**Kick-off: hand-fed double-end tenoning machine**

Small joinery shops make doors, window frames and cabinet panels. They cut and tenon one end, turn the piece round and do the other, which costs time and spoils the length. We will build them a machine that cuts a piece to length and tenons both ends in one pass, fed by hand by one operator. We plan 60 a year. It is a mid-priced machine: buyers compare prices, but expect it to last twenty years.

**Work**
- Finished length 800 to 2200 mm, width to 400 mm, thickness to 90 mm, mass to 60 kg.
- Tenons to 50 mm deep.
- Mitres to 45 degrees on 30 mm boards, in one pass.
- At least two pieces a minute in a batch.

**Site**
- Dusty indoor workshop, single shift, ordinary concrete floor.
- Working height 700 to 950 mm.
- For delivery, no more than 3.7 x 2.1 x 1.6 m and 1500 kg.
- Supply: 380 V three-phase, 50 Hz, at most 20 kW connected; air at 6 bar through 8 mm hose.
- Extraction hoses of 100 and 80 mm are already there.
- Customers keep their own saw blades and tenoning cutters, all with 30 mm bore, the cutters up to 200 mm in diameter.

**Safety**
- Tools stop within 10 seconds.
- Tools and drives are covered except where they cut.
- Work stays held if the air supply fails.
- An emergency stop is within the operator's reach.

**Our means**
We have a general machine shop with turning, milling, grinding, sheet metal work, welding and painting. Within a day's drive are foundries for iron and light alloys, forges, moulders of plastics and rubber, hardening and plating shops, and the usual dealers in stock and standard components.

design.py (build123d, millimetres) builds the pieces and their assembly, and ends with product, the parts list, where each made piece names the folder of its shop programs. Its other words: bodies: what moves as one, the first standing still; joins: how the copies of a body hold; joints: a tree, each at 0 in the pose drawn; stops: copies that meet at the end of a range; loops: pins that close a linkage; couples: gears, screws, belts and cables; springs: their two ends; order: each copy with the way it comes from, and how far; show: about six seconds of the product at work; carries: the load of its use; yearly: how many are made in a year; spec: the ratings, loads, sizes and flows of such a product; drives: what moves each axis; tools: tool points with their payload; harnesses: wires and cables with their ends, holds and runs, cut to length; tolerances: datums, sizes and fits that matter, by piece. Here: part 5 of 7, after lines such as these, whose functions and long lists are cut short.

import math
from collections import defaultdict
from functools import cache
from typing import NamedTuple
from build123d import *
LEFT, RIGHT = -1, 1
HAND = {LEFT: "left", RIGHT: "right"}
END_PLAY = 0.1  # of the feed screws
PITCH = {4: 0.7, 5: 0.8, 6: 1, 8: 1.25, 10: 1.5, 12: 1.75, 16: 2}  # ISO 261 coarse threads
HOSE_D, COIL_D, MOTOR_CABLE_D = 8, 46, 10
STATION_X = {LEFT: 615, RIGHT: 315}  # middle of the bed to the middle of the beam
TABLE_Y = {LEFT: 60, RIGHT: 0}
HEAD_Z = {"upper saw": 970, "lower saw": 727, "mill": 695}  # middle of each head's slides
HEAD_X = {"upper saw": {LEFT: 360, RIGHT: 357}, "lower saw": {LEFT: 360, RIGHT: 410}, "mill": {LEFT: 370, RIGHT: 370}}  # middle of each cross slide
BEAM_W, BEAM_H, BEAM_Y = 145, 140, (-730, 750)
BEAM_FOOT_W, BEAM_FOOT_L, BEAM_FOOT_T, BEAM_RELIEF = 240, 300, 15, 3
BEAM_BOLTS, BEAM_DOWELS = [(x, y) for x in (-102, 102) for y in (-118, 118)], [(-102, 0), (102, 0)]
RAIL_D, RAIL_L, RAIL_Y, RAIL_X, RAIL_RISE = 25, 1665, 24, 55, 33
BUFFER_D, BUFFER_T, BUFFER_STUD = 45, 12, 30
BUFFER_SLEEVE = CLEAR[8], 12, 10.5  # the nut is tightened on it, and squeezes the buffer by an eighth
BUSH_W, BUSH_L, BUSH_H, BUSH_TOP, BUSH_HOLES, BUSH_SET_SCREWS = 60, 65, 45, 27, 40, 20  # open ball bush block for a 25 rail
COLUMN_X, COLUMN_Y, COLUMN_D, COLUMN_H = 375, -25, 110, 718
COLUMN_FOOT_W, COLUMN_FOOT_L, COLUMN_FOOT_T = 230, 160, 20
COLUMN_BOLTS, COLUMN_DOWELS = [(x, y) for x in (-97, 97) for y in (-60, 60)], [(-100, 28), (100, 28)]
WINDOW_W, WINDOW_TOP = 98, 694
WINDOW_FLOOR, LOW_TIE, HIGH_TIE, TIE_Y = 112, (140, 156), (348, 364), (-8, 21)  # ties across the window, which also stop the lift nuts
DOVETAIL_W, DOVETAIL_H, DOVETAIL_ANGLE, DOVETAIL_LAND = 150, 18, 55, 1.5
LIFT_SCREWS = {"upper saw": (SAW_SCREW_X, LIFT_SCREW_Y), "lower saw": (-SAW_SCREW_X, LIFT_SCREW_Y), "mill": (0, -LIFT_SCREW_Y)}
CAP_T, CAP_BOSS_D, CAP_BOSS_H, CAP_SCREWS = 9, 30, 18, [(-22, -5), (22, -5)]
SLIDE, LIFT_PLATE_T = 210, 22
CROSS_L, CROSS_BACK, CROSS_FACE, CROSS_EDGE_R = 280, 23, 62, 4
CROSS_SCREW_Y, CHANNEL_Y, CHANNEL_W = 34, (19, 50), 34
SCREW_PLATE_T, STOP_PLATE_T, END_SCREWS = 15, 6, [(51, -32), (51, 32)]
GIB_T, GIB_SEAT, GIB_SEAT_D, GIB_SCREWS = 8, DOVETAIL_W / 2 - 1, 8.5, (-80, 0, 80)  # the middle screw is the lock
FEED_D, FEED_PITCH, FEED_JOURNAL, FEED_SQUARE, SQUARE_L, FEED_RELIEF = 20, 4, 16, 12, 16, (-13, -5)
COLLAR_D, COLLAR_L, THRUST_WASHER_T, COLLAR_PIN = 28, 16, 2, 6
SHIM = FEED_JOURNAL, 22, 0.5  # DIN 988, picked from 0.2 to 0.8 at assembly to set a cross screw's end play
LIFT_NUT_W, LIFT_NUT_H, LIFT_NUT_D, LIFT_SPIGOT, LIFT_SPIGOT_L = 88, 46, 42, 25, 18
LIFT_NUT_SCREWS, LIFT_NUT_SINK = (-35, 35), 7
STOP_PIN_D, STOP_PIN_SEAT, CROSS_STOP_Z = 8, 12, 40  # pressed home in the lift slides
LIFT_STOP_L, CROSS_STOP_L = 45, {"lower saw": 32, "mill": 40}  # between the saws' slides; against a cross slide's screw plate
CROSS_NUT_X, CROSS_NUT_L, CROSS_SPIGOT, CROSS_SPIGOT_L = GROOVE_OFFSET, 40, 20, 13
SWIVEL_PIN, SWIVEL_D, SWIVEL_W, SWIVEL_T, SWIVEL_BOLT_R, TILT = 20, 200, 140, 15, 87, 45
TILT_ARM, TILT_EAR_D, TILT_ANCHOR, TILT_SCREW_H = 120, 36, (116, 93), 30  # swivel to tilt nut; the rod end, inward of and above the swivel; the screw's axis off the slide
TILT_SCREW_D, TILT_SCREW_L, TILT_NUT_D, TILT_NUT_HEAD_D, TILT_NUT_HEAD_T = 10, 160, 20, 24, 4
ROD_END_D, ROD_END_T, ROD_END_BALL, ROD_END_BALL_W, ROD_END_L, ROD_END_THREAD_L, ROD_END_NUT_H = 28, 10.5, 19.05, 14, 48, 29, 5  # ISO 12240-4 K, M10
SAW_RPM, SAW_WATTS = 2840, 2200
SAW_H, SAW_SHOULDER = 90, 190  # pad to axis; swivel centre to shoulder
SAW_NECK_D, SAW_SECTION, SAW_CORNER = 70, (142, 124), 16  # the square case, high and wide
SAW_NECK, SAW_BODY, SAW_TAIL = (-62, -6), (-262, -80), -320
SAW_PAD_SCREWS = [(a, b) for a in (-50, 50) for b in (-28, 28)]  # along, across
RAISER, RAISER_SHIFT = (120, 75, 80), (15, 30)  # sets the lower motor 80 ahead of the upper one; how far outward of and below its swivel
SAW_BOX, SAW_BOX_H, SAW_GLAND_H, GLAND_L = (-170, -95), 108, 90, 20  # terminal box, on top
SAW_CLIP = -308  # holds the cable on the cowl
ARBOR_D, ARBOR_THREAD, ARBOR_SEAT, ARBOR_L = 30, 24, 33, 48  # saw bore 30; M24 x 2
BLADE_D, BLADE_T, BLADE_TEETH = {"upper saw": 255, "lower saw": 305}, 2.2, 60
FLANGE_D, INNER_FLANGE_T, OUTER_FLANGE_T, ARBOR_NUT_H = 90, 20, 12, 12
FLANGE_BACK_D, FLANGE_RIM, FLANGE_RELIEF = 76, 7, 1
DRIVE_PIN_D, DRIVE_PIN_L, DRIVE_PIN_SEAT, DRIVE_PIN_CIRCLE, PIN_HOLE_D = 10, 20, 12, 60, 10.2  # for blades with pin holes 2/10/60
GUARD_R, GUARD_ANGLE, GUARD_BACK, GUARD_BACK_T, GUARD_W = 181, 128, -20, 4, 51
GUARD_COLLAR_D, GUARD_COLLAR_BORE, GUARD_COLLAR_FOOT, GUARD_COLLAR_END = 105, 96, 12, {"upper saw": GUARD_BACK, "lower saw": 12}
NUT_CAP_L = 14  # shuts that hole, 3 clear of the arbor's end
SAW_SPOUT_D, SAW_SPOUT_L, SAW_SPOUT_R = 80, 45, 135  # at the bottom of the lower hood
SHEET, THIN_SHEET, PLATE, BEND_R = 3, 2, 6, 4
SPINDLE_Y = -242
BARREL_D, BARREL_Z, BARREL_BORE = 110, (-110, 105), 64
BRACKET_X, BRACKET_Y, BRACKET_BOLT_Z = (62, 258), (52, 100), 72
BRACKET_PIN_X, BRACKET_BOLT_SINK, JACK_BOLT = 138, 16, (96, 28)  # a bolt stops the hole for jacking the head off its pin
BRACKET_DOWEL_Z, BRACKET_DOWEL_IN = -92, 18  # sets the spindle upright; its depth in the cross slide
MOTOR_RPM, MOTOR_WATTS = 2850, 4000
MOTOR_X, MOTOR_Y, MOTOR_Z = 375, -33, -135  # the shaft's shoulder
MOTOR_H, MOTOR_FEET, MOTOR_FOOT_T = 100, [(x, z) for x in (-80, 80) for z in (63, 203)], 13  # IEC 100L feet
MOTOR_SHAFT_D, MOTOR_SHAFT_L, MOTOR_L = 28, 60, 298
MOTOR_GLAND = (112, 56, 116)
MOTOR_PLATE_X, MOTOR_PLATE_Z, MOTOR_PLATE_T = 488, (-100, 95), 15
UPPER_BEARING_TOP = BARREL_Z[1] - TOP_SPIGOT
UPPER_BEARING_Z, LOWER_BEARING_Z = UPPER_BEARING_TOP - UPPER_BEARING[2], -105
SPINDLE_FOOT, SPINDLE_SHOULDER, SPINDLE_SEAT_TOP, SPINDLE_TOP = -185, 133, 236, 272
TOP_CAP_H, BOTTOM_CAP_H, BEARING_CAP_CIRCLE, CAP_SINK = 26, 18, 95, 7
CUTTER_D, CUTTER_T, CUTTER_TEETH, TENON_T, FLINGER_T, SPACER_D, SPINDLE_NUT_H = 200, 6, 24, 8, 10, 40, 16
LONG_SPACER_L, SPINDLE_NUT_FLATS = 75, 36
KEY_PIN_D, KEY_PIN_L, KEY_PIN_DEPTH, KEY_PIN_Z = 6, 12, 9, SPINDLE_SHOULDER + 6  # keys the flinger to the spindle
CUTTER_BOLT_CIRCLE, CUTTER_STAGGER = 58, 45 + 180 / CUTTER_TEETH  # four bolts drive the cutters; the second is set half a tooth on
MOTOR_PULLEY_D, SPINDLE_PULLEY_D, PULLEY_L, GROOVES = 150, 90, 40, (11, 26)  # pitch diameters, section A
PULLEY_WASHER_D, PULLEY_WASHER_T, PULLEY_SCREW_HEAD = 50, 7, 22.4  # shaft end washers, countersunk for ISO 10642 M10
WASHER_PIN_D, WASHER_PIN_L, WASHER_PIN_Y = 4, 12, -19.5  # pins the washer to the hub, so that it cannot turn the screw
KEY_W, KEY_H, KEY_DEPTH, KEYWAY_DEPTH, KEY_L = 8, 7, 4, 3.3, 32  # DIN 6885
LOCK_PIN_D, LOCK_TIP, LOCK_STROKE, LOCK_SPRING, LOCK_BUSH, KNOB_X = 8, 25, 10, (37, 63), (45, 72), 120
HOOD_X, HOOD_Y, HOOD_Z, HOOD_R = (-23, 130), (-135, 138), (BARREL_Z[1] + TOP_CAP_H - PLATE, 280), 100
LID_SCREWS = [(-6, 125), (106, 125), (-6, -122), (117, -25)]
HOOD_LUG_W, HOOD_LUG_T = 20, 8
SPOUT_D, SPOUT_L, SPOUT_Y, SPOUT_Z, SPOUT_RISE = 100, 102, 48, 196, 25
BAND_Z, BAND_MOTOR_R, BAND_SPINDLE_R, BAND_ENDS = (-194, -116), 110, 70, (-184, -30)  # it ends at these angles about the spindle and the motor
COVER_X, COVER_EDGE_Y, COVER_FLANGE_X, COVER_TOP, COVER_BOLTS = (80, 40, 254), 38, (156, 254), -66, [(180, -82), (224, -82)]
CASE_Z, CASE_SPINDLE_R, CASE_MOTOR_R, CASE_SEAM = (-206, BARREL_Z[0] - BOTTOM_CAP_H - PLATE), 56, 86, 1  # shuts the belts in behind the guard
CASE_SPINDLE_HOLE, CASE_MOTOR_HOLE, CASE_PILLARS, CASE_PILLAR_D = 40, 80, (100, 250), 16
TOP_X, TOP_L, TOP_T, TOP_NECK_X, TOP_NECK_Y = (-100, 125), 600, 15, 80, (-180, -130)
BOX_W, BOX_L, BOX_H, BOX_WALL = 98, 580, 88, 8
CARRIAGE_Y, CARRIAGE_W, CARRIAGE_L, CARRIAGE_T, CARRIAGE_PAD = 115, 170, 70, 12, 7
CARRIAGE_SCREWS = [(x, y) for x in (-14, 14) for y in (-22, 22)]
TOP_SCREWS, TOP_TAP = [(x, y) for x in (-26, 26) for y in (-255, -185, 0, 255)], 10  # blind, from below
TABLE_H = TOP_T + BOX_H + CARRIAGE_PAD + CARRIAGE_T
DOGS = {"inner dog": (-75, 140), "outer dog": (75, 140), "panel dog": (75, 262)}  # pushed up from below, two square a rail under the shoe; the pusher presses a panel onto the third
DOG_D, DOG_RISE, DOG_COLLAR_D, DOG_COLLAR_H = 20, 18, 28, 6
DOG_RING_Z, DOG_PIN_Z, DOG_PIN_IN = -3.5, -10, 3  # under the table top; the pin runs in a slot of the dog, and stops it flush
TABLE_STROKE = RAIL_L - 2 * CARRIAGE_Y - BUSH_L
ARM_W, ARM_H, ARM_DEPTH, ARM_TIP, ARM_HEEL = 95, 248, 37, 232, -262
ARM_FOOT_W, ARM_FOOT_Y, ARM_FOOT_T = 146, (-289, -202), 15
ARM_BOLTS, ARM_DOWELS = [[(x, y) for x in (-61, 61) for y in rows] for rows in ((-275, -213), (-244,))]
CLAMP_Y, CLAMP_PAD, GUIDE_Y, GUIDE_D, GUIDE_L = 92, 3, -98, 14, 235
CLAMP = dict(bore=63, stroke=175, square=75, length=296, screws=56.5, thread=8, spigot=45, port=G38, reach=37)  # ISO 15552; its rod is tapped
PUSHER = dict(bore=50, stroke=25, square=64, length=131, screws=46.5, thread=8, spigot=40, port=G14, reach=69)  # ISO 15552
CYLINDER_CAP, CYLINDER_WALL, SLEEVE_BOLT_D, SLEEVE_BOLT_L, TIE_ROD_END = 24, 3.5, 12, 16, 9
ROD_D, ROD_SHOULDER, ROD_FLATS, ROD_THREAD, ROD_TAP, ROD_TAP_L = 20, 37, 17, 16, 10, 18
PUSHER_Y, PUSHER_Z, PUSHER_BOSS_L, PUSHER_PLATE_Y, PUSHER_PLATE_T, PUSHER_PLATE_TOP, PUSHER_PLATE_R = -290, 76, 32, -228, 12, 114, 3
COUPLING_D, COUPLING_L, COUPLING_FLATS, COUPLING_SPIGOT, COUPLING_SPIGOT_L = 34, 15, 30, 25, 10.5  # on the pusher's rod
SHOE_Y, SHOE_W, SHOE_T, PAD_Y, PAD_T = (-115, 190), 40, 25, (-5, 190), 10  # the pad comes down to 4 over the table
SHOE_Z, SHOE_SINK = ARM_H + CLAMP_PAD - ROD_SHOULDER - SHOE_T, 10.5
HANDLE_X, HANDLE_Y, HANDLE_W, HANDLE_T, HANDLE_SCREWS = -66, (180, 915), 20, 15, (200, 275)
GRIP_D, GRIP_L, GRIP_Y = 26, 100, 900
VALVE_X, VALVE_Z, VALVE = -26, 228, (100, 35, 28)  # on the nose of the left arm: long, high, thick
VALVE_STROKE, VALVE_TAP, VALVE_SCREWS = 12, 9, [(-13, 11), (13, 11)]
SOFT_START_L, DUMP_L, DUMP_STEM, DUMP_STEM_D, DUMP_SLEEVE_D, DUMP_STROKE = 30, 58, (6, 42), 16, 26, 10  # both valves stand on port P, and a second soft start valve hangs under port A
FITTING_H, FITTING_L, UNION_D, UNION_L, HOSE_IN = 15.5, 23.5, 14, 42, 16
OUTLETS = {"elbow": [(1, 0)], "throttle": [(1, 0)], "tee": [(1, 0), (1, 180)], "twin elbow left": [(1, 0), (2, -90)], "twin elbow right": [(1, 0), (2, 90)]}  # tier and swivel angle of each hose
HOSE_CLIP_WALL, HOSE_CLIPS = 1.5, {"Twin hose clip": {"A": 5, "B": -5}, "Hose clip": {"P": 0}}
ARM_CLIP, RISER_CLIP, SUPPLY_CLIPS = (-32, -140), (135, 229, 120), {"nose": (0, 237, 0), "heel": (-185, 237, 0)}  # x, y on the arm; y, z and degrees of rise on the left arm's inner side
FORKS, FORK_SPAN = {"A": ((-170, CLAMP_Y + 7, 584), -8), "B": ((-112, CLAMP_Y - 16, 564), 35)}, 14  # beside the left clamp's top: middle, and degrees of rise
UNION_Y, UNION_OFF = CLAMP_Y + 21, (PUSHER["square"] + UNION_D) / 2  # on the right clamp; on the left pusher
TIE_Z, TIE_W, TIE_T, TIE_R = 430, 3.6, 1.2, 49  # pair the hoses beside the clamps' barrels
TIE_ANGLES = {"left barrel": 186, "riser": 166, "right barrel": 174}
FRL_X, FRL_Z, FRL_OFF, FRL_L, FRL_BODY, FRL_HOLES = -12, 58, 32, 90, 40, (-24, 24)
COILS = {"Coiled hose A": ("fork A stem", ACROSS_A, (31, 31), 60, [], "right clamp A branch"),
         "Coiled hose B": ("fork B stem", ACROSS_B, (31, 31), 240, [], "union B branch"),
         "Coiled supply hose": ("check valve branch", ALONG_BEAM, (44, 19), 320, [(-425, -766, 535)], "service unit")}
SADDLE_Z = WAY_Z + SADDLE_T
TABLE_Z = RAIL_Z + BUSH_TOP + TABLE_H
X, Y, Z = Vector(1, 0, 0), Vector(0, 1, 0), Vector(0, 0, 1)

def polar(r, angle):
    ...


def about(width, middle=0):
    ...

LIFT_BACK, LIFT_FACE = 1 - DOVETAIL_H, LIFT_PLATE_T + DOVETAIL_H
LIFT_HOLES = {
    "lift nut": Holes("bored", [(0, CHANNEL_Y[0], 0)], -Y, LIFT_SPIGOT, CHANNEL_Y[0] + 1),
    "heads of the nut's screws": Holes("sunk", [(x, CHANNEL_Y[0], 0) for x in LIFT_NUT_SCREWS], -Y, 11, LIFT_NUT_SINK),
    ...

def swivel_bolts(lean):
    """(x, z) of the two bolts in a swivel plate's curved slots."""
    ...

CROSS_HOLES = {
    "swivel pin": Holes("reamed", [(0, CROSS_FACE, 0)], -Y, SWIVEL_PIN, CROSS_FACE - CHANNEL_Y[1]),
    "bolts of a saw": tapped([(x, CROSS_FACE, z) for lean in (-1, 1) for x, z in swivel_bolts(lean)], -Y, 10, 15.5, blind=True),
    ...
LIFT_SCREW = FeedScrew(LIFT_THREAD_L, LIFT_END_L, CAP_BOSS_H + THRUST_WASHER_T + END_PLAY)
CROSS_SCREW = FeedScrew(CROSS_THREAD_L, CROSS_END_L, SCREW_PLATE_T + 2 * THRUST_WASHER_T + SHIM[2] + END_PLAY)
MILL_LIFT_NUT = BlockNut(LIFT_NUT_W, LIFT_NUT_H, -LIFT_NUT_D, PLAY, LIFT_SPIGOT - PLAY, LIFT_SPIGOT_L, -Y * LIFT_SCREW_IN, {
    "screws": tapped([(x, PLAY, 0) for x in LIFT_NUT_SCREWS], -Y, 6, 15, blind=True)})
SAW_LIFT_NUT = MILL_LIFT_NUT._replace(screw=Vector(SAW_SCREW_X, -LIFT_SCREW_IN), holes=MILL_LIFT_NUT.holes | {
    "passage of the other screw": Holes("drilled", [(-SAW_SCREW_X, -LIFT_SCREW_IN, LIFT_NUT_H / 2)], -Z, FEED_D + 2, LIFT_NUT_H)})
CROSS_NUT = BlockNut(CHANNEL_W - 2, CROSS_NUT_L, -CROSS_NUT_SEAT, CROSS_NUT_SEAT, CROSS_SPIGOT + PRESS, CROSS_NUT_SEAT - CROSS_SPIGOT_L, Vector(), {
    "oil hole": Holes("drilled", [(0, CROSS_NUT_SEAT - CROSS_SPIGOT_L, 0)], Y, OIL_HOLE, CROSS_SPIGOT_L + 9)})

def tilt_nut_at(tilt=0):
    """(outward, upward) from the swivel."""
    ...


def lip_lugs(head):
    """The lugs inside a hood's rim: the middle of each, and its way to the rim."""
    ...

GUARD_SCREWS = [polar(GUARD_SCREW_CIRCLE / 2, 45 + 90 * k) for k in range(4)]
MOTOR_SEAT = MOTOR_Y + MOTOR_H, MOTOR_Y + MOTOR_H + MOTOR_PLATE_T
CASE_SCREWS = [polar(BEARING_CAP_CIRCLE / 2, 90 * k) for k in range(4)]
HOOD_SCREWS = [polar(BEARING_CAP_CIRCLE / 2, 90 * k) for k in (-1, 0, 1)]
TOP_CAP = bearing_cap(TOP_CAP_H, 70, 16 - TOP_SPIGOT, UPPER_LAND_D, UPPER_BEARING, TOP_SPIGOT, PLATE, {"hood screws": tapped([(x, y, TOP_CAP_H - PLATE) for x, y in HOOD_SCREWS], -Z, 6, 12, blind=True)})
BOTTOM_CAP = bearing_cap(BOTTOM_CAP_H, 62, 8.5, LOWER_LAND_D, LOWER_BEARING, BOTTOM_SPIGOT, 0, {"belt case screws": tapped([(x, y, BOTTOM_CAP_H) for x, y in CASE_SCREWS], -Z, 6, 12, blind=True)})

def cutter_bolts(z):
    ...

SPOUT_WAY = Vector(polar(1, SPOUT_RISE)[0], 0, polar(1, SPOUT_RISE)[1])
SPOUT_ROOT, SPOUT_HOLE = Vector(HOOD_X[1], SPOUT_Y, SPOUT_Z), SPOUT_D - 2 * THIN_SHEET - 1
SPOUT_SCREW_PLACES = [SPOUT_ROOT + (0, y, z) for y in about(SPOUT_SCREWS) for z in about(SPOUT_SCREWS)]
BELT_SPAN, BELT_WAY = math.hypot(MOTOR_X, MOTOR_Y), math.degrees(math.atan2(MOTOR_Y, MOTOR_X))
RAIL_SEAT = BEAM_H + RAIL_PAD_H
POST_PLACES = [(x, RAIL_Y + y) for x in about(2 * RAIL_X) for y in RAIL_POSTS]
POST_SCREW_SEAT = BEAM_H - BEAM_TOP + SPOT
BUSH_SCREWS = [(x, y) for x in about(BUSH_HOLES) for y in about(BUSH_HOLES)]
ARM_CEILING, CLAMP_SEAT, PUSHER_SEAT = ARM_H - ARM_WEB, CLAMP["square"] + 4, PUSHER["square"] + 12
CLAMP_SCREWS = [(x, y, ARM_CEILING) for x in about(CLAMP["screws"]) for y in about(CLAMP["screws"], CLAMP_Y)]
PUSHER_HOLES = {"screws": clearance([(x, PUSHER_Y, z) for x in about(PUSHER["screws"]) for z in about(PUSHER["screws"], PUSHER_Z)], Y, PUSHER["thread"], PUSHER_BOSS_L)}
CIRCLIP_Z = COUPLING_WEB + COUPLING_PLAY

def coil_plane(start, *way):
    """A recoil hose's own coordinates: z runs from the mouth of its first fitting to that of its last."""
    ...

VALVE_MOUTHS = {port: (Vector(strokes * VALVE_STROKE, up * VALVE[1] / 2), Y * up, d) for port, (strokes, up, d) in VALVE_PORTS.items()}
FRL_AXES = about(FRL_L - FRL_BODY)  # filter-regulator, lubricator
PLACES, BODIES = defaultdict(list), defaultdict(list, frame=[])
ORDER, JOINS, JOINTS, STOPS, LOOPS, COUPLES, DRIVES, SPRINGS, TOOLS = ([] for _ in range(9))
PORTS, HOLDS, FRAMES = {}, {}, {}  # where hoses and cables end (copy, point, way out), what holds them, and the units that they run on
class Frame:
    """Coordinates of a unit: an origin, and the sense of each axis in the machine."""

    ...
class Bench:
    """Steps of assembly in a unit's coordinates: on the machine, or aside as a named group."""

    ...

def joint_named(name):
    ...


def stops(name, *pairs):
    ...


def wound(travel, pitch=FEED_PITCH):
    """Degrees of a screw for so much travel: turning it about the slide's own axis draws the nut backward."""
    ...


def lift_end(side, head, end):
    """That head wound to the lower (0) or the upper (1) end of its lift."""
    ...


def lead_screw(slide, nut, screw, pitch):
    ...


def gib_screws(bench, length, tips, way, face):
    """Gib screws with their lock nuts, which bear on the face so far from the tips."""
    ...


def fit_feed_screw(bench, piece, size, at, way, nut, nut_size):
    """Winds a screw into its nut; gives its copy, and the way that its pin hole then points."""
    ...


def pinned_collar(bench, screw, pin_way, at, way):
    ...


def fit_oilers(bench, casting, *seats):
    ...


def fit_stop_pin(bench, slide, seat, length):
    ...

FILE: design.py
def fit_column(side, station, saddle):
    """The column with its three lift slides; gives each slide's bench and copy, and what stops its cross slide inward."""
    bench = station.on(station.body, station.frame.inner((COLUMN_X, COLUMN_Y, 0)))
    column = bench.put("Column", come=Z * 50)
    bench.bolts(12, 40, [(x, y, COLUMN_FOOT_T) for x, y in COLUMN_BOLTS], Z)
    JOINS.extend([dowel, saddle, "press"] for dowel in bench.row("Dowel", [(x, y, COLUMN_FOOT_T - 30) for x, y in COLUMN_DOWELS], Z, 40))
    level = {head: z - SADDLE_Z for head, z in HEAD_Z.items()}
    lowest, highest, apart = LOW_TIE[1] + LIFT_NUT_H / 2, WINDOW_TOP - LIFT_NUT_H / 2, SLIDE + LIFT_STOP_L - STOP_PIN_SEAT
    # The saws share a way: each goes as far as the stop pin between their slides, and furthest with the other at its end
    reach = {"mill": (WINDOW_FLOOR + LIFT_NUT_H / 2, HIGH_TIE[0] - LIFT_NUT_H / 2), "lower saw": (lowest, highest - apart), "upper saw": (lowest + apart, highest)}
    lifts, slides, nuts, inner_stops = {}, {}, {}, {}
    for head, (low, high) in reach.items():
        (x, y), facing = LIFT_SCREWS[head], -1 if head == "mill" else 1
        name = f"{HAND[side]} {head} lift"
        lift = lifts[head] = bench.joint(name, "slide", (x, y, level[head]), Z, [low - level[head], high - level[head]]).on(name, bench.frame.inner((0, facing * COLUMN_D / 2, level[head]), (1, facing, 1)))
        aside = Bench(lift.frame.inner((0, 0, 0), (1, 1, side * facing)), name, f"{name} slide")
        slide = slides[head] = aside.put("Lift slide", x=X, y=Y)
        fit_oilers(aside, slide, LIFT_HOLES["oiler, gib side"], LIFT_HOLES["oiler, plain side"])
        inner_stops[head] = fit_stop_pin(aside, slide, LIFT_HOLES["cross stop"], CROSS_STOP_L[head]) if head in CROSS_STOP_L else slide
        if head == {LEFT: "upper saw", RIGHT: "lower saw"}[side]:  # the slide whose seat faces the other
            lift_stop, stopped = fit_stop_pin(aside, slide, LIFT_HOLES["lift stop"], LIFT_STOP_L), {LEFT: "lower saw", RIGHT: "upper saw"}[side]
        lift.mount(aside, Z * 700)
        gib = lift.put("Lift gib", come=Z * 700, x=X, y=Y)
        gib_screws(lift, 40, [(GIB_SEAT, -DOVETAIL_H / 2, z) for z in GIB_SCREWS], X, SLIDE / 2 - GIB_SEAT)
        through_window = [-Y * 19, Z * (reach["mill"][1] - level[head] - 1), -Y * 150] if head == "lower saw" else -Y * 150
        nuts[head] = lift.put("Saw lift nut" if x else "Mill lift nut", come=through_window, x=-X if x < 0 else X, y=Y)
        joint_named(name)["holds_by"] = [gib, column]
    stops(lifts["mill"].body, [nuts["mill"], column], [nuts["mill"], column])
    stops(lifts["lower saw"].body, [nuts["lower saw"], column], [lift_stop, slides[stopped]])
    stops(lifts["upper saw"].body, [lift_stop, slides[stopped]], [nuts["upper saw"], column])
    screws = {}
    for head, (x, y) in LIFT_SCREWS.items():
        turning = bench.joint(f"{lifts[head].body} screw", "hinge", (x, y, COLUMN_H), Z, holds_by=joint_named(lifts[head].body)["holds_by"])  # the gib lock; the thread also locks itself
        screws[head] = turning, *fit_feed_screw(turning, "Lift screw", LIFT_SCREW, (x, y, COLUMN_H - END_PLAY), Z, nuts[head], SAW_LIFT_NUT if x else MILL_LIFT_NUT)
        lead_screw(lifts[head].body, nuts[head], screws[head][1], FEED_PITCH)
    bench.put("Column cap", Z * COLUMN_H, come=Z * 70)
    bench.caps(8, 30, [(x, y, COLUMN_H + CAP_T) for x, y in CAP_SCREWS], Z)
    for head, (x, y) in LIFT_SCREWS.items():
        turning, screw, pin_way = screws[head]
        turning.put("Thrust washer", (x, y, COLUMN_H + CAP_BOSS_H), Z, Z * 50)
        pinned_collar(turning, screw, pin_way, (x, y, COLUMN_H + CAP_BOSS_H + THRUST_WASHER_T), Z)
        lifts[head].caps(6, 25, [(u, CHANNEL_Y[0] - LIFT_NUT_SINK, 0) for u in LIFT_NUT_SCREWS], Y)  # by now the nut has lined itself up on its screw
    for head, other in (("lower saw", lift_end(side, "upper saw", 1)), ("upper saw", lift_end(side, "lower saw", 0))):
        for joint in (lifts[head].body, screws[head][0].body):
            joint_named(joint)["after"] = other
    return {head: (lifts[head], slides[head], inner_stops[head]) for head in reach}


def fit_cross_slide(side, head, lift, lift_slide, inner_stop):
    name, shift = f"{HAND[side]} {head} cross", HEAD_X[head][side] - COLUMN_X
    nut = lift.put("Cross nut", (CROSS_NUT_X, CROSS_SCREW_Y, 0), X, Y * 60, y=Y)
    JOINS.append([nut, lift_slide, "press"])
    span = [end - shift for end in about(CROSS_L - SLIDE)]
    if head in CROSS_STOP_L:
        span[0] += CROSS_STOP_L[head] - STOP_PIN_SEAT
    cross = lift.joint(name, "slide", (0, CROSS_SCREW_Y, 0), X, span).on(name, lift.frame.inner(X * shift, (1, 1, -1 if head == "lower saw" else 1)))
    slide = cross.put("Cross slide", come=X * 320)
    fit_oilers(cross.on(name, cross.frame.inner((0, 0, 0), (math.prod(cross.frame.senses), 1, 1))), slide, CROSS_HOLES["oiler, gib side"], CROSS_HOLES["oiler, plain side"])
    gib = cross.put("Cross gib", Y * LIFT_FACE, come=X * 320, x=Z, y=Y)
    gib_screws(cross, 40, [(x, LIFT_PLATE_T + DOVETAIL_H / 2, GIB_SEAT) for x in GIB_SCREWS], Z, SLIDE / 2 - GIB_SEAT)
    stop = cross.put("Stop plate", -X * (CROSS_L / 2), -X, -X * 30, y=Y)
    cross.caps(8, 20, [(-CROSS_L / 2 - STOP_PLATE_T, y, z) for y, z in END_SCREWS], -X)
    end = Vector(CROSS_L / 2, CROSS_SCREW_Y, 0)
    turning = cross.joint(f"{name} screw", "hinge", end, -X)
    screw, pin_way = fit_feed_screw(turning, "Cross screw", CROSS_SCREW, end - X * (THRUST_WASHER_T + END_PLAY), X, nut, CROSS_NUT)
    turning.put("Thrust washer", end - X * (THRUST_WASHER_T + END_PLAY), X, X * 90)
    plate = cross.put("Screw plate", X * (CROSS_L / 2), X, X * 90, y=Y)
    cross.caps(8, 20, [(CROSS_L / 2 + STOP_PLATE_T, y, z) for y, z in END_SCREWS], X)
    turning.put("Thrust washer", end + X * SCREW_PLATE_T, X, X * 70)
    turning.put("Shim ring", end + X * (SCREW_PLATE_T + THRUST_WASHER_T), X, X * 70)
    pinned_collar(turning, screw, pin_way, end + X * (SCREW_PLATE_T + THRUST_WASHER_T + SHIM[2]), X)
    JOINS.append([cross.put("Swivel pin", Y * CROSS_FACE, Y, Y * 30), slide, "press"])
    joint_named(name)["holds_by"] = [gib, lift_slide]
    stops(name, [plate, inner_stop], [stop, lift_slide])
    lead_screw(name, nut, screw, FEED_PITCH)
    if head == "mill":
        JOINS.append([cross.put("Dowel", (0, CROSS_FACE - BRACKET_DOWEL_IN, BRACKET_DOWEL_Z), Y, Y * 30), slide, "press"])
    return cross


def motor_drive(joint, by, watts, rpm):
    torque = watts * 60 / (2 * math.pi * rpm)
    DRIVES.append({"joint": joint, "by": by, "rated": round(torque, 1), "peak": round(2.2 * torque, 1), "speed": 6 * rpm, "brake": True})


def tilt_link(tilt):
    """(outward, upward) from the tilt nut to the rod end."""
    return Vector(-TILT_ANCHOR[0], TILT_ANCHOR[1]) - tilt_nut_at(tilt)


TILT_WOUND = wound(tilt_link(0).length - tilt_link(TILT).length, PITCH[TILT_SCREW_D])  # from upright to full tilt


def fit_tilt_screw(side, cross, aside):
    """Mounts the head, and hangs its nose on a self-locking screw, which carries it (110 N) while the two bolts are slack. A turn gives 0.7 degrees."""
    upright, tilt = cross.frame.inner(Y * CROSS_FACE, (1, 1, cross.frame.senses[2])), aside.body
    (x, z, _), link, slide = tilt_nut_at(), tilt_link(0), cross.on(cross.body, upright)
    middle, way = Vector(x, TILT_SCREW_H, z), Vector(link.X, 0, link.Y).normalized()
    eye = middle + way * link.length
    nut = aside.on(tilt, upright).joint(f"{tilt} nut", "hinge", middle, Y * side, [0, TILT + link.get_angle(tilt_link(TILT))])
    nut.put("Tilt nut", (x, 0, z), Y, -Y * 45, y=way)
    screw = slide.on(nut.body).joint(f"{tilt} screw", "screw", middle, way, [0, TILT_WOUND], pitch=PITCH[TILT_SCREW_D])
    slide.put("Thin nut M10", eye - Y * TILT_SCREW_H, Y, Y * 10)
    slide.step([slide.copy("Rod end", eye, Y, y=way), screw.copy("Rod end ball", eye, Y, y=way)], Y * 30)
    cross.mount(aside, Y * 60)
    screw.put("Self-locking nut M10", eye - way * (ROD_END_BALL_W / 2), -way, -way * 12, y=Y)
    screw.put(f"Hex bolt M{TILT_SCREW_D}x{TILT_SCREW_L}", eye + way * (ROD_END_BALL_W / 2), way, way * (TILT_SCREW_L + 5), y=Y)
    LOOPS.append({"between": [screw.body, cross.body], "type": "ball", "at": upright.point(eye), "axis": upright.way(way)})


def fit_saw(side, head, cross):
    """Each saw tilts its blade downward, once the upper one is wound clear. The lower one stands on a raiser, and meets the work first.

    Both turn against the feed, for a blade that ran with it would drag the hand-pushed tables in; so neither scores.
    The lower saw alone cuts through work to 70 thick, entering its top face, and the upper one finishes thicker work.
    With the slides on their stop pin, the upright blades are 4 apart and their cuts overlap by 7.
    The lower saw mitres work to 40 thick whose end then passes the column and the milling head.
    The upper saw's bevels pass them up to 35 degrees.
    """
    name, up = f"{HAND[side]} {head}", cross.frame.senses[2]
    thread = "LH" if side * up > 0 else "RH"  # the nut tightens in running
    swivel = cross.joint(f"{name} tilt", "hinge", Y * CROSS_FACE, -Y * side, [0, TILT])
    shift = Vector(RAISER_SHIFT[0], RAISER[2], RAISER_SHIFT[1]) * (up < 0)
    shoulder = Vector(-SAW_SHOULDER, CROSS_FACE + SWIVEL_T + SAW_H, 0) + shift
    aside = Bench(cross.frame, swivel.body, name)
    arbor = aside.joint(name, "hinge", shoulder, X * side * up)
    motor = aside.step([aside.copy(f"Saw motor {thread} {HAND[side]}", shoulder, -X, y=Y), arbor.copy(f"Saw arbor {thread}", shoulder, -X, y=Y)])
    aside.clip(f"{name} clip", MOTOR_CABLE_D, shoulder - (SAW_CLIP, SAW_SECTION[1] / 2, 0), -Y, -X, Z)
    if up < 0:
        aside.put("Saw raiser", (shift.X, CROSS_FACE + SWIVEL_T, shift.Z), Y, -Y * 30)
    plate = aside.put(f"{'Swivel' if up > 0 else 'Lower swivel'} plate {HAND[side]}", Y * CROSS_FACE, Y, -Y * 30)
    aside.caps(8, 20 + round(shift.Y), [(shift.X + x, CROSS_FACE + 9, shift.Z + z) for x, z in SAW_PAD_SCREWS], -Y)
    aside.port(f"{name} motor", motor[0], shoulder + (GLAND_L - SAW_BOX[0], 0, up * SAW_GLAND_H), X)

    hood, start = Bench(cross.frame, swivel.body, f"{name} hood"), shoulder - X * GUARD_BACK
    edge = start - X * (GUARD_BACK_T + GUARD_W)
    lugs = [(edge + (0, at.X, at.Y), Vector(0, out.X, out.Y)) for at, out in lip_lugs(head)]
    back = hood.put(f"{head.capitalize()} hood back", start, -X)
    collar = hood.put("Saw hood collar" if up > 0 else "Lower saw hood collar", shoulder - X * SAW_NECK[0], -X, X * 40)
    if up > 0:
        rim = hood.put("Saw hood rim", start - X * GUARD_BACK_T, -X, -X * 30)
    else:
        rim = hood.put("Lower saw hood rim", start, -X, -X * 30)
        JOINS.append([hood.put("Saw spout", start + Z * SAW_SPOUT_R, X, X * 30), back, "weld"])
    JOINS.extend([[collar, back, "weld"], [rim, back, "weld"], *[[hood.put("Hood lug", at, X, -X * 30, y=out), rim, "weld"] for at, out in lugs]])  # MIG
    aside.mount(hood, -X * 120)
    aside.caps(6, 25, [shoulder - (SAW_NECK[0] + GUARD_COLLAR_FOOT, y, z) for y, z in GUARD_SCREWS], -X)
    flange = arbor.put("Inner flange", shoulder, -X, -X * 70, y=Y)
    pins = arbor.row("Drive pin", [shoulder - (INNER_FLANGE_T - FLANGE_RELIEF - DRIVE_PIN_SEAT, 0, z) for z in about(DRIVE_PIN_CIRCLE)], -X, 50)
    JOINS.extend([pin, flange, "press"] for pin in pins)
    arbor.put(f"{head.capitalize()} blade", shoulder - X * (INNER_FLANGE_T + BLADE_T / 2), X * side * up, -X * 70, y=Y)
    arbor.put("Outer flange", shoulder - X * (INNER_FLANGE_T + BLADE_T + OUTER_FLANGE_T), X, -X * 50, y=Y)
    arbor.put(f"Arbor nut {thread}", shoulder - X * (INNER_FLANGE_T + BLADE_T + OUTER_FLANGE_T), -X, -X * 40)
    if up > 0:
        aside.put("Upper saw hood lip", edge, -X, -X * 40)
    else:
        cover = Bench(cross.frame, swivel.body, f"{name} cover")
        lip, ring = cover.put("Lower saw hood lip", edge, -X), cover.put("Nut cap ring", edge - X * THIN_SHEET, -X, -X * 20)
        JOINS.extend([[ring, lip, "weld"], [cover.put("Nut cap lid", edge - X * (THIN_SHEET + NUT_CAP_L), -X, -X * 20), ring, "weld"]])  # MIG
        aside.mount(cover, -X * 40)
    aside.row("Lip screw", [at - X * THIN_SHEET for at, _ in lugs], -X, 15)

    fit_tilt_screw(side, cross, aside)
    seats = [Vector(x, CROSS_FACE + SWIVEL_T, z) for x, z in swivel_bolts(up)]
    washers = cross.row("Washer M10", seats, Y, 10)
    bolts = cross.step([cross.copy("Hex bolt M10x30", seat + Y * 2, Y) for seat in seats], Y * 31, X * 300)
    raised = lift_end(side, "upper saw", 1) | lift_end(side, head, 1)  # the blade sinks as it tilts
    joint_named(swivel.body).update(holds_by=[washers[0], plate], after=raised)
    joint_named(f"{swivel.body} screw")["after"] = raised
    stops(swivel.body, [plate, bolts[0]], [plate, bolts[0]])
    motor_drive(name, motor, SAW_WATTS, SAW_RPM)


ALONG_BELT = {"x": Vector(polar(1, BELT_WAY)), "y": Vector(polar(1, BELT_WAY + 90))}


def case_pillars(z):
    return [ALONG_BELT["x"] * x + Z * z for x in CASE_PILLARS]


def fit_belt_case_lid(hand, head):
    lid = Bench(head.frame, head.body, f"{hand} belt case lid")
    lid.put("Belt case lid", Z * (CASE_Z[1] + PLATE / 2), **ALONG_BELT)
    lid.row("Belt case pillar", case_pillars(0), Z, -20)
    lid.caps(6, 16, case_pillars(CASE_Z[1] + PLATE), Z)
    head.mount(lid, -Z * 100)
    head.caps(6, 16, [(x, y, CASE_Z[1]) for x, y in CASE_SCREWS], -Z)


def fit_belt_pan(hand, head):
    """Two screws free it for a change of belts."""
    pan = Bench(head.frame, head.body, f"{hand} belt pan")
    floor = pan.put("Belt case floor", Z * (CASE_Z[0] - THIN_SHEET / 2), **ALONG_BELT)
    JOINS.append([pan.put("Belt case wall", Z * (sum(CASE_Z) / 2), come=Z * 30, **ALONG_BELT), floor, "weld"])  # MIG, stitched inside
    head.mount(pan, -Z * 100)
    head.caps(6, 12, case_pillars(CASE_Z[0] - THIN_SHEET), -Z)


def fit_cutter_hood(hand, head):
    hood = Bench(head.frame, head.body, f"{hand} cutter hood")
    wall = hood.put(f"Cutter hood {hand}")
    welded = [hood.put("Hood floor", Z * (HOOD_Z[0] + PLATE / 2), come=-Z * 20, x=X, y=Y), *hood.row("Hood lug", [at - X * SHEET for at in SPOUT_SCREW_PLACES], -X, 20),
              *hood.row("Hood lug", [(x, y, HOOD_Z[1] - HOOD_LUG_T) for x, y in LID_SCREWS], Z, 20)]
    JOINS.extend([piece, wall, "weld"] for piece in welded)  # MIG
    spout, root = Bench(head.frame, head.body, f"{hand} dust spout"), SPOUT_ROOT + X * SHEET
    JOINS.append([spout.put("Spout flange", SPOUT_ROOT, X), spout.put("Dust spout", root, SPOUT_WAY, X * 30, y=SPOUT_WAY.cross(Y)), "weld"])  # MIG
    hood.mount(spout, X * 30)
    hood.row("Button screw M5x12", [at + X * SHEET for at in SPOUT_SCREW_PLACES], X, SPOUT_L + 30)
    head.mount(hood, Z * 200)
    head.caps(6, 16, [(x, y, HOOD_Z[0] + PLATE) for x, y in HOOD_SCREWS], Z)


def fit_cutters(spindle, cutting, thread):
    """The two discs tenon a board of 20. For thicker work, higher cutters take the place of the long spacer."""
    seat = SPINDLE_SHOULDER + FLINGER_T
    pack = seat + 2 * CUTTER_T + TENON_T
    spindle.put("Flinger", Z * SPINDLE_SHOULDER, come=Z * 150)
    spindle.put("Disc cutter", Z * (seat + CUTTER_T / 2), cutting, Z * 150, y=Y)
    spindle.put("Tenon spacer", Z * (seat + CUTTER_T), come=Z * 150)
    spindle.put("Disc cutter", Z * (pack - CUTTER_T / 2), cutting, Z * 150, y=Y.rotate(Axis.Z, CUTTER_STAGGER))
    spindle.row("Washer M8", cutter_bolts(pack), Z, 20)
    spindle.bolts(8, 30, cutter_bolts(pack + 1.6), Z)
    spindle.put("Long spacer", Z * pack, come=Z * 150)
    for k in range(2):  # the second nut locks the first
        spindle.put(f"Spindle nut{thread}", Z * (pack + LONG_SPACER_L + k * SPINDLE_NUT_H), come=Z * 150)

def fit_mill(side, station, cross):
    hand, frame = HAND[side], station.frame.inner((HEAD_X["mill"][side] - BRACKET_PIN_X, SPINDLE_Y, HEAD_Z["mill"] - SADDLE_Z))
    head, cutting = Bench(frame, cross.body, f"{hand} milling head"), -Z * side  # the cutters run against the feed
    housing = head.put(f"Spindle housing {hand}")
    spindle = head.joint(f"{hand} spindle", "hinge", (0, 0, 0), cutting)
    thread = " LH" * (side == RIGHT)  # the cutter nuts tighten in running
    shaft = spindle.put(f"Spindle{thread}", come=Z * 320)
    for size, z, way, nut, nut_z in (("6208", UPPER_BEARING_Z, Z, "M40", UPPER_BEARING_TOP), ("6207", LOWER_BEARING_Z, -Z, "M35", LOWER_BEARING_Z)):
        inner, _ = head.step([spindle.copy(f"Bearing {size} inner", Z * z), head.copy(f"Bearing {size} outer", Z * z)], way * 200)
        JOINS.append([inner, shaft, "press"])
        spindle.put(f"Lock nut {nut}", Z * nut_z, way, way * 180)
    for cap, z, way, size in (("Top cap", BARREL_Z[1], Z, TOP_CAP), ("Bottom cap", BARREL_Z[0], -Z, BOTTOM_CAP)):
        head.put(cap, Z * z, way, way * 180, y=Y * side)
        head.caps(6, 25, [Vector(x, y, z) + way * (rim - CAP_SINK) for x, y, rim in size.holes["screws"].places], way)

    lock = head.joint(f"{hand} spindle lock", "slide", X * LOCK_TIP, -X, [0, LOCK_STROKE])
    spring = head.put("Lock spring", X * LOCK_SPRING[0], X, X * 40)
    pin = lock.put("Lock pin", z=X, come=X * 50)
    bush = head.put("Lock bush", z=X, come=X * 100)
    lock.put("Ball knob", X * KNOB_X, X, X * 20)
    SPRINGS.append({"copy": spring, "from": [head.body, frame.point(X * LOCK_SPRING[0])], "to": [lock.body, frame.point(X * LOCK_SPRING[1])]})
    stops(lock.body, [pin, bush], [pin, shaft])

    axis = Vector(MOTOR_X, MOTOR_Y, MOTOR_Z)
    rotor = head.joint(f"{hand} spindle motor", "hinge", axis, cutting)
    motor = head.step([head.copy(f"Spindle motor {hand}", axis), rotor.copy(f"Motor shaft {hand}", axis)], -Y * 150)
    head.port(f"{hand} mill motor", motor[0], axis + MOTOR_GLAND, Y)
    feet = [Vector(MOTOR_X + x, MOTOR_SEAT[0], MOTOR_Z + z) for x, z in MOTOR_FEET]
    head.row("Self-locking nut M10", [foot - Y * MOTOR_FOOT_T for foot in feet], -Y, 8)
    head.row("Washer M10", [foot + Y * MOTOR_PLATE_T for foot in feet], Y, 30)
    head.bolts(10, 45, [foot + Y * (MOTOR_PLATE_T + 2) for foot in feet], Y)
    fit_belt_case_lid(hand, head)
    spindle.put("Parallel key", (0, MOTOR_SHAFT_D / 2 - KEY_DEPTH, SPINDLE_FOOT + PULLEY_L / 2), Y, Y * 20, y=X)
    pulleys = []
    for bench, piece, (x, y), end in ((spindle, "Spindle pulley", (0, 0), SPINDLE_FOOT), (rotor, "Motor pulley", (MOTOR_X, MOTOR_Y), MOTOR_Z - MOTOR_SHAFT_L - 1)):
        pulleys.append(bench.put(piece, (x, y, SPINDLE_FOOT), come=-Z * 80))
        washer = bench.put("Pulley washer", (x, y, end), -Z, -Z * 20)
        JOINS.append([bench.put("Washer pin", (x, y + WASHER_PIN_Y, end - PULLEY_WASHER_T), come=-Z * 20), washer, "press"])
        bench.put("Countersunk screw M10x25", (x, y, end - PULLEY_WASHER_T), -Z, -Z * 30)
    belts = head.step([head.copy("V-belt", Z * (SPINDLE_FOOT + z), **ALONG_BELT) for z in GROOVES], in_place="wound")  # endless, and laid on with the motor slid in
    fit_belt_pan(hand, head)
    COUPLES.append({"follows": spindle.body, "drive": rotor.body, "between": pulleys, "belt": belts[0]})  # both belts drive
    motor_drive(rotor.body, motor, MOTOR_WATTS, MOTOR_RPM)

    JOINS.append([spindle.put("Key pin", (0, ARBOR_D / 2 - KEY_PIN_DEPTH, KEY_PIN_Z), Y, Y * 20), shaft, "press"])
    fit_cutter_hood(hand, head)
    fit_cutters(spindle, cutting, thread)
    cross.on(cross.body, frame).mount(head, -Y * 100)

    bench = Bench(frame, cross.body)
    bench.caps(12, 50, [(BRACKET_PIN_X, BRACKET_Y[0] + BRACKET_BOLT_SINK, z) for z in about(2 * BRACKET_BOLT_Z)], -Y)
    jack = Vector(JACK_BOLT[0], BRACKET_Y[0], JACK_BOLT[1])
    bench.put("Washer M8", jack, -Y, -Y * 20)
    bench.bolts(8, 16, [jack - Y * 1.6], -Y)
    guard = Bench(frame, cross.body, f"{hand} belt guard")
    JOINS.append([guard.put("Belt guard", Z * (sum(BAND_Z) / 2), x=X, y=Y), guard.put(f"Belt cover {hand}", come=Z * 30), "weld"])  # MIG, stitched
    bench.mount(guard, -Y * 250)
    bench.bolts(8, 20, [(x, BRACKET_Y[0] - PLATE, z) for x, z in COVER_BOLTS], -Y)
    bench.put("Hood lid", Z * (HOOD_Z[1] + SHEET / 2), come=Z * 30, x=X, y=Y)
    bench.row("Button screw M5x10", [(x, y, HOOD_Z[1] + SHEET) for x, y in LID_SCREWS], Z, 15)


def fit_fitting(bench, name, at, out, along, kind="elbow"):
    copy, *_ = bench.step([bench.copy(piece, at, out, y=along) for piece in [f"Push-in {kind}", *["Throttle needle"] * (kind == "throttle")]], out * 20)
    plane = Plane(bench.frame.at(at, out, along))
    for label, (tier, angle) in zip((name, f"{name} branch"), OUTLETS[kind]):
        way = plane.y_dir.rotate(Axis((0, 0, 0), plane.z_dir), angle)
        PORTS[label] = (copy, plane.origin + plane.z_dir * tier * FITTING_H + way * FITTING_L, way)


def fit_union(bench, piece, name, at, way):
    copy = bench.put(piece, at, way, way * 40)
    for label, out in ((name, -way), (f"{name} branch", way)):
        bench.port(label, copy, at + out * (UNION_L / 2), out)
    return copy


def fit_fork(bench, name, at, rise):
    way = Vector(-polar(1, rise)[0], 0, polar(1, rise)[1])
    copy = bench.put("Push-in Y", at, way, way * 20, y=Y)
    bench.port(f"{name} stem", copy, Vector(at) + way * (UNION_L / 2), way)
    for label, y in zip((f"{name} front", f"{name} rear"), about(FORK_SPAN)):
        bench.port(label, copy, Vector(at) + Y * y - way * (UNION_L / 2), -way)


def fit_straight(bench, name, at, out):
    bench.port(name, bench.put("Push-in straight", at, out, out * 20), at + out * FITTING_L, out)


def fit_hose_clip(bench, piece, name, casting, at, out, along):
    clip = bench.put(piece, at, out, out * 20, y=along)
    JOINS.append([clip, casting, "glue"])
    for line, x in HOSE_CLIPS[piece].items():
        bench.hold(f"{name} clip {line}", Vector(at) + along.cross(out) * x + out * (HOSE_D / 2 + HOSE_CLIP_WALL), along, by=clip)


def fit_hose_tie(arm, name, barrel):
    middle, out = Vector(0, CLAMP_Y, TIE_Z), Vector(polar(1, TIE_ANGLES[name]))
    tie = arm.put("Hose tie", middle, Z, out * 30, y=out)
    JOINS.append([tie, barrel, "glue"])
    for line, r in zip("AB", about(HOSE_D + TIE_T, TIE_R)):
        arm.hold(f"{name} tie {line}", middle + out * r, Z, by=tie)


def fit_valve(arm, casting):
    middle = Vector(VALVE_X, ARM_TIP + SHEET + VALVE[2] / 2, VALVE_Z)
    arm.put("Knob guard", (VALVE_X, ARM_TIP, VALVE_Z), Y, Y * 30)
    spool = arm.joint("clamp valve", "slide", middle, -X, [0, VALVE_STROKE])
    valve = arm.step([spool.copy("Valve spool", middle, X), arm.copy("Hand valve", middle, Y)], Y * 40)
    joint_named(spool.body)["holds_by"] = valve  # its own detent
    stops(spool.body, valve, valve)
    arm.caps(4, 40, [middle + (x, VALVE[2] / 2, z) for x, z in VALVE_SCREWS], Y)
    mouths = {port: middle + (mouth.X, 0, mouth.Y) for port, (mouth, *_) in VALVE_MOUTHS.items()}
    arm.put("Soft start valve", mouths["P"], come=Z * 20)
    arm.row("Silencer", [mouths[port] for port in "RS"], Z, 30)
    seat = mouths["P"] + Z * SOFT_START_L
    slider = arm.joint("dump valve", "slide", seat, Z, [0, DUMP_STROKE])
    dump = arm.step([slider.copy("Dump valve sleeve", seat), arm.copy("Dump valve", seat)], Z * 20)
    joint_named(slider.body)["holds_by"] = dump  # its own seals
    stops(slider.body, dump, dump)
    fit_fitting(arm, "valve P", seat + Z * DUMP_L, Z, Vector(polar(1, 235)))
    arm.put("Soft start valve", mouths["A"], -Z, -Z * 20)
    fit_fitting(arm, "valve B", mouths["B"], -Z, Vector(polar(1, 240)))
    fit_fitting(arm, "valve A", mouths["A"] - Z * SOFT_START_L, -Z, Vector(polar(1, 255)))
    for piece, places in (("Twin hose clip", {"riser": RISER_CLIP}), ("Hose clip", SUPPLY_CLIPS)):
        for name, (y, z, rise) in places.items():
            fit_hose_clip(arm, piece, name, casting, (-ARM_W / 2, y, z), -X, Vector(0, *polar(1, rise)))


def fit_cylinder(arm, name, piece, size, at, way, ports):
    """A bought cylinder with its front face at a point; gives the bench of its rod, its caps and its barrel."""
    rod = arm.joint(name, "slide", at, way, [0, size["stroke"]])
    parts = [bench.copy(f"{piece} {part}", at, way, y=ports) for bench, part in ((arm, "caps"), (rod, "rod"), (arm, "barrel"))]
    rear = at - way * (size["length"] - SLEEVE_BOLT_L)
    bolts = [arm.copy(f"{piece} bolt", rear + ports * u + way.cross(ports) * v, -way) for u in about(size["screws"]) for v in about(size["screws"])]
    arm.step(parts + bolts, -way * 100)
    force = round(0.6 * math.pi * size["bore"] ** 2 / 4)  # at 6 bar
    DRIVES.append({"joint": name, "by": parts[:2], "rated": force, "peak": force, "speed": 150, "brake": False})
    return rod, parts[0], parts[2]


def fit_dogs(hand, table, top):
    for name, at in DOGS.items():
        seat = Vector(at) - Z * TOP_T
        bush = table.put("Dog bush", seat, come=-Z * 30)
        ring = table.put("Dog ring", seat + Z * DOG_RING_Z, come=-Z * 20)
        slide = table.joint(f"{hand} {name}", "slide", seat, Z, [0, DOG_RISE])
        dog = slide.put("Dog", Vector(at), come=-Z * 40)
        pin = table.put("Key pin", seat + (0, DOG_PIN_IN - DOG_D / 2, DOG_PIN_Z), -Y, -Y * 15)
        JOINS.extend([[bush, top, "press"], [pin, bush, "press"]])
        joint_named(slide.body)["holds_by"] = [ring, dog]
        stops(slide.body, [dog, pin], [dog, bush])


def fit_table(side, station, saddle):
    hand = HAND[side]
    beam = Bench(station.frame, station.body, f"{hand} beam")
    beam.put(f"Rail beam {hand}")
    beam.row("Rail post", [(x, y, RAIL_SEAT) for x, y in POST_PLACES], Z, 30)
    rails = [(Vector(sense * RAIL_X, RAIL_Y, BEAM_H + RAIL_RISE), Y * sense) for sense in (-1, 1)]  # the inner rail has its buffer in front, the outer one behind
    beam.step([beam.copy("Rail", at, way) for at, way in rails], Z * 50)
    beam.caps(6, 45, [(x, y, POST_SCREW_SEAT) for x, y in POST_PLACES], -Z)
    station.mount(beam, Z * 30, -X * 150, Z * 600)
    station.bolts(12, 35, [(x, y, BEAM_FOOT_T) for x, y in BEAM_BOLTS], Z)
    JOINS.extend([dowel, saddle, "press"] for dowel in station.row("Dowel", [(x, y, BEAM_FOOT_T - 30) for x, y in BEAM_DOWELS], Z, 35))

    name, frame = f"{hand} table", station.frame.inner((0, TABLE_Y[side], TABLE_Z - SADDLE_Z))
    stroke = about(TABLE_STROKE, RAIL_Y - TABLE_Y[side])
    station.joint(name, "slide", rails[0][0], Y, list(stroke), holds_by="hand")
    table = Bench(frame, name, name)
    top = table.put(f"Table top {hand}")
    fit_dogs(hand, table, top)
    table.put("Table body", -Z * TOP_T, come=-Z * 30)
    table.caps(6, 16, [(x, y, -TOP_T - BOX_WALL) for x, y in TOP_SCREWS], -Z)
    blocks = []
    for y in about(2 * CARRIAGE_Y):
        carriage = Bench(frame.inner((0, y, -TABLE_H)), name, f"{hand} {'front' if y < 0 else 'rear'} carriage")
        carriage.put("Carriage plate")
        blocks += carriage.row("Ball bush block", [(x, 0, -BUSH_TOP) for x in about(2 * RAIL_X)], Z, -30)
        carriage.caps(6, 20, [(rail + u, v, CARRIAGE_T) for rail in about(2 * RAIL_X) for u, v in BUSH_SCREWS], Z)
        table.mount(carriage, -Z * 40)
        table.caps(8, 30, [(u, y + v, -TABLE_H) for u, v in CARRIAGE_SCREWS], -Z)
    if side == RIGHT:
        under = -TOP_T - HANDLE_T
        table.put("Handle bar", (HANDLE_X, 0, under), come=-Z * 30)
        table.row("Washer M6", [(HANDLE_X, y, under) for y in HANDLE_SCREWS], -Z, 10)
        table.caps(6, 25, [(HANDLE_X, y, under - 1.6) for y in HANDLE_SCREWS], -Z)
        table.put("Grip", (HANDLE_X, GRIP_Y, -TOP_T), come=Z * 30)
        table.caps(8, 30, [(HANDLE_X, GRIP_Y, under)], -Z)

    arm = Bench(frame, name, f"{hand} clamp arm")
    casting = arm.put(f"Clamp arm {hand}")
    JOINS.append([arm.put("Guide bush", (0, GUIDE_Y, ARM_CEILING), come=Z * 30), casting, "press"])
    clamp_at, pusher_at = Vector(0, CLAMP_Y, ARM_H + CLAMP_PAD), Vector(0, PUSHER_Y, PUSHER_Z)
    clamp, caps, barrel = fit_cylinder(arm, f"{hand} clamp", "Clamp cylinder", CLAMP, clamp_at, -Z, -X)
    arm.caps(8, 30, CLAMP_SCREWS, -Z)
    shoe = clamp.put("Pressure shoe", Z * SHOE_Z, come=-Z * 40)
    clamp.caps(ROD_TAP, 30, [(0, CLAMP_Y, SHOE_Z + SHOE_SINK)], -Z)
    JOINS.append([shoe, clamp.put("Shoe pad", Z * (SHOE_Z - PAD_T), come=-Z * 20), "glue"])
    clamp.put("Guide rod", (0, GUIDE_Y, SHOE_Z + SHOE_T), come=Z * 80)
    pusher, _, pusher_barrel = fit_cylinder(arm, f"{hand} pusher", "Pusher cylinder", PUSHER, pusher_at, Y, Z)
    arm.caps(8, 45, [Vector(at) + Y * PUSHER_BOSS_L for at in PUSHER_HOLES["screws"].places], Y)
    plate_at = Vector(0, PUSHER_PLATE_Y, PUSHER_Z)
    pusher.put("Thin nut M16", plate_at - Y * (COUPLING_L + 8), Y, Y * 40)
    pusher.put("Rod coupling", plate_at, Y, Y * 40)
    pusher.put("Pusher plate", plate_at, Y, Y * 90)
    pusher.put("Circlip", plate_at + Y * CIRCLIP_Z, Y, Y * 20)
    for line, depth in (("A", lambda size: size["length"] - CYLINDER_CAP / 2), ("B", lambda size: CYLINDER_CAP / 2)):  # A clamps, B releases
        fit_fitting(arm, f"{hand} clamp {line}", clamp_at + (-CLAMP["square"] / 2, 0, depth(CLAMP)), -X, *((-Z, "tee") if line == "A" else (-Y, f"twin elbow {hand}")))
        fit_fitting(arm, f"{hand} pusher {line}", pusher_at + (0, -depth(PUSHER), PUSHER["square"] / 2), Z, *((Vector(polar(1, 140)), "elbow") if line == "A" else (Vector(polar(1, 205)), "throttle")))
    fit_hose_clip(arm, "Twin hose clip", f"{hand} arm", casting, (*ARM_CLIP, ARM_H), Z, Y)
    fit_hose_tie(arm, f"{hand} barrel", barrel)
    if side == LEFT:
        fit_valve(arm, casting)
        fit_hose_tie(arm, "riser", barrel)
        tail = pusher_at - Y * (PUSHER["length"] - CYLINDER_CAP / 2)
        union = fit_union(arm, "Check valve", "check valve", tail - X * UNION_OFF, -Y)
        tie, = arm.step([arm.copy("Union tie", tail + Y * (CYLINDER_CAP / 2 + TIE_W), Y, y=-X)], in_place="tied")
        JOINS.extend([[tie, pusher_barrel, "tie"], [tie, union, "tie"]])
    else:
        seat = Vector(-CLAMP["square"] / 2, UNION_Y, clamp_at.Z + CLAMP["length"] - CYLINDER_CAP / 2)
        clip = arm.put("Union clip", seat, -X, -X * 30)
        JOINS.extend([[clip, caps, "glue"], [fit_union(arm, "Push-in union", "union B", seat - X * (UNION_D / 2 + HOSE_CLIP_WALL), Z), clip, "clamp"]])
    table.mount(arm, Z * 50)
    table.caps(10, 30, [(x, y, ARM_FOOT_T) for x, y in ARM_BOLTS], Z)
    JOINS.extend([dowel, top, "press"] for dowel in table.row("Dowel", [(x, y, -TOP_T) for x, y in ARM_DOWELS], Z, 35))
    station.mount(table, Y * 1400)
    buffers = []
    for at, way in rails:
        end = at + way * (RAIL_L / 2)
        station.put("Set screw M8x50", end + way * BUFFER_STUD, way, way * 30)
        station.put("Buffer sleeve", end, way, way * 40)
        buffers.append(station.put("Buffer", end, way, way * 40))
        station.put("Large washer M8", end + way * BUFFER_SLEEVE[2], way, way * 30)
        station.put("Nut M8", end + way * (BUFFER_SLEEVE[2] + 2), way, way * 30)
    stops(name, [blocks[0], buffers[0]], [blocks[3], buffers[1]])
    FRAMES[name] = frame
    TOOLS.append({"on": top, "at": frame.point((0, 0, 0)), "payload_kg": 40})  # half of an oak plank 2400 x 450 x 100


def fit_service_unit():
    bench = Bench(Frame((-STATION_X[LEFT] - FRL_X, BEAM_Y[0], SADDLE_Z + FRL_Z)), "left station")
    gauge = Vector(FRL_AXES[0], -FRL_OFF - FRL_BODY / 2 - 14, 0)
    bench.step([bench.copy("Service unit"), *[bench.copy("Service unit bowl", (x, -FRL_OFF, -18)) for x in FRL_AXES], bench.copy("Service unit lock ring", (FRL_AXES[0], -FRL_OFF, 16)),
                bench.copy("Gauge case", gauge, -Y), bench.copy("Gauge dial", gauge - Y * 20, -Y)], -Y * 150)
    bench.caps(5, 12, [(0, -3, z) for z in FRL_HOLES], -Y)
    fit_fitting(bench, "shop air", (-FRL_L / 2, -FRL_OFF, 0), -X, -Y)
    fit_straight(bench, "service unit", Vector(FRL_L / 2, -FRL_OFF, 0), X)


def fit_coiled_hoses():
    """Each draws itself together between its two fittings, as a soft tension spring does."""
    for line, place in FORKS.items():
        fit_fork(Bench(FRAMES["left table"], "left table"), f"fork {line}", *place)
    for piece, (start, *_, end) in COILS.items():
        bench, plane = Bench(Frame(), "left table"), coil_plane(start, end)
        hose, = bench.step([bench.copy(piece, plane.origin, plane.z_dir, y=plane.y_dir)], in_place="threaded")  # its ends are pushed into their fittings
        ends = [[next(body for body in BODIES if fitting in BODIES[body]), at] for fitting, at, _ in (PORTS[start], PORTS[end])]
        SPRINGS.append({"copy": hose, "from": ends[0], "to": ends[1]})
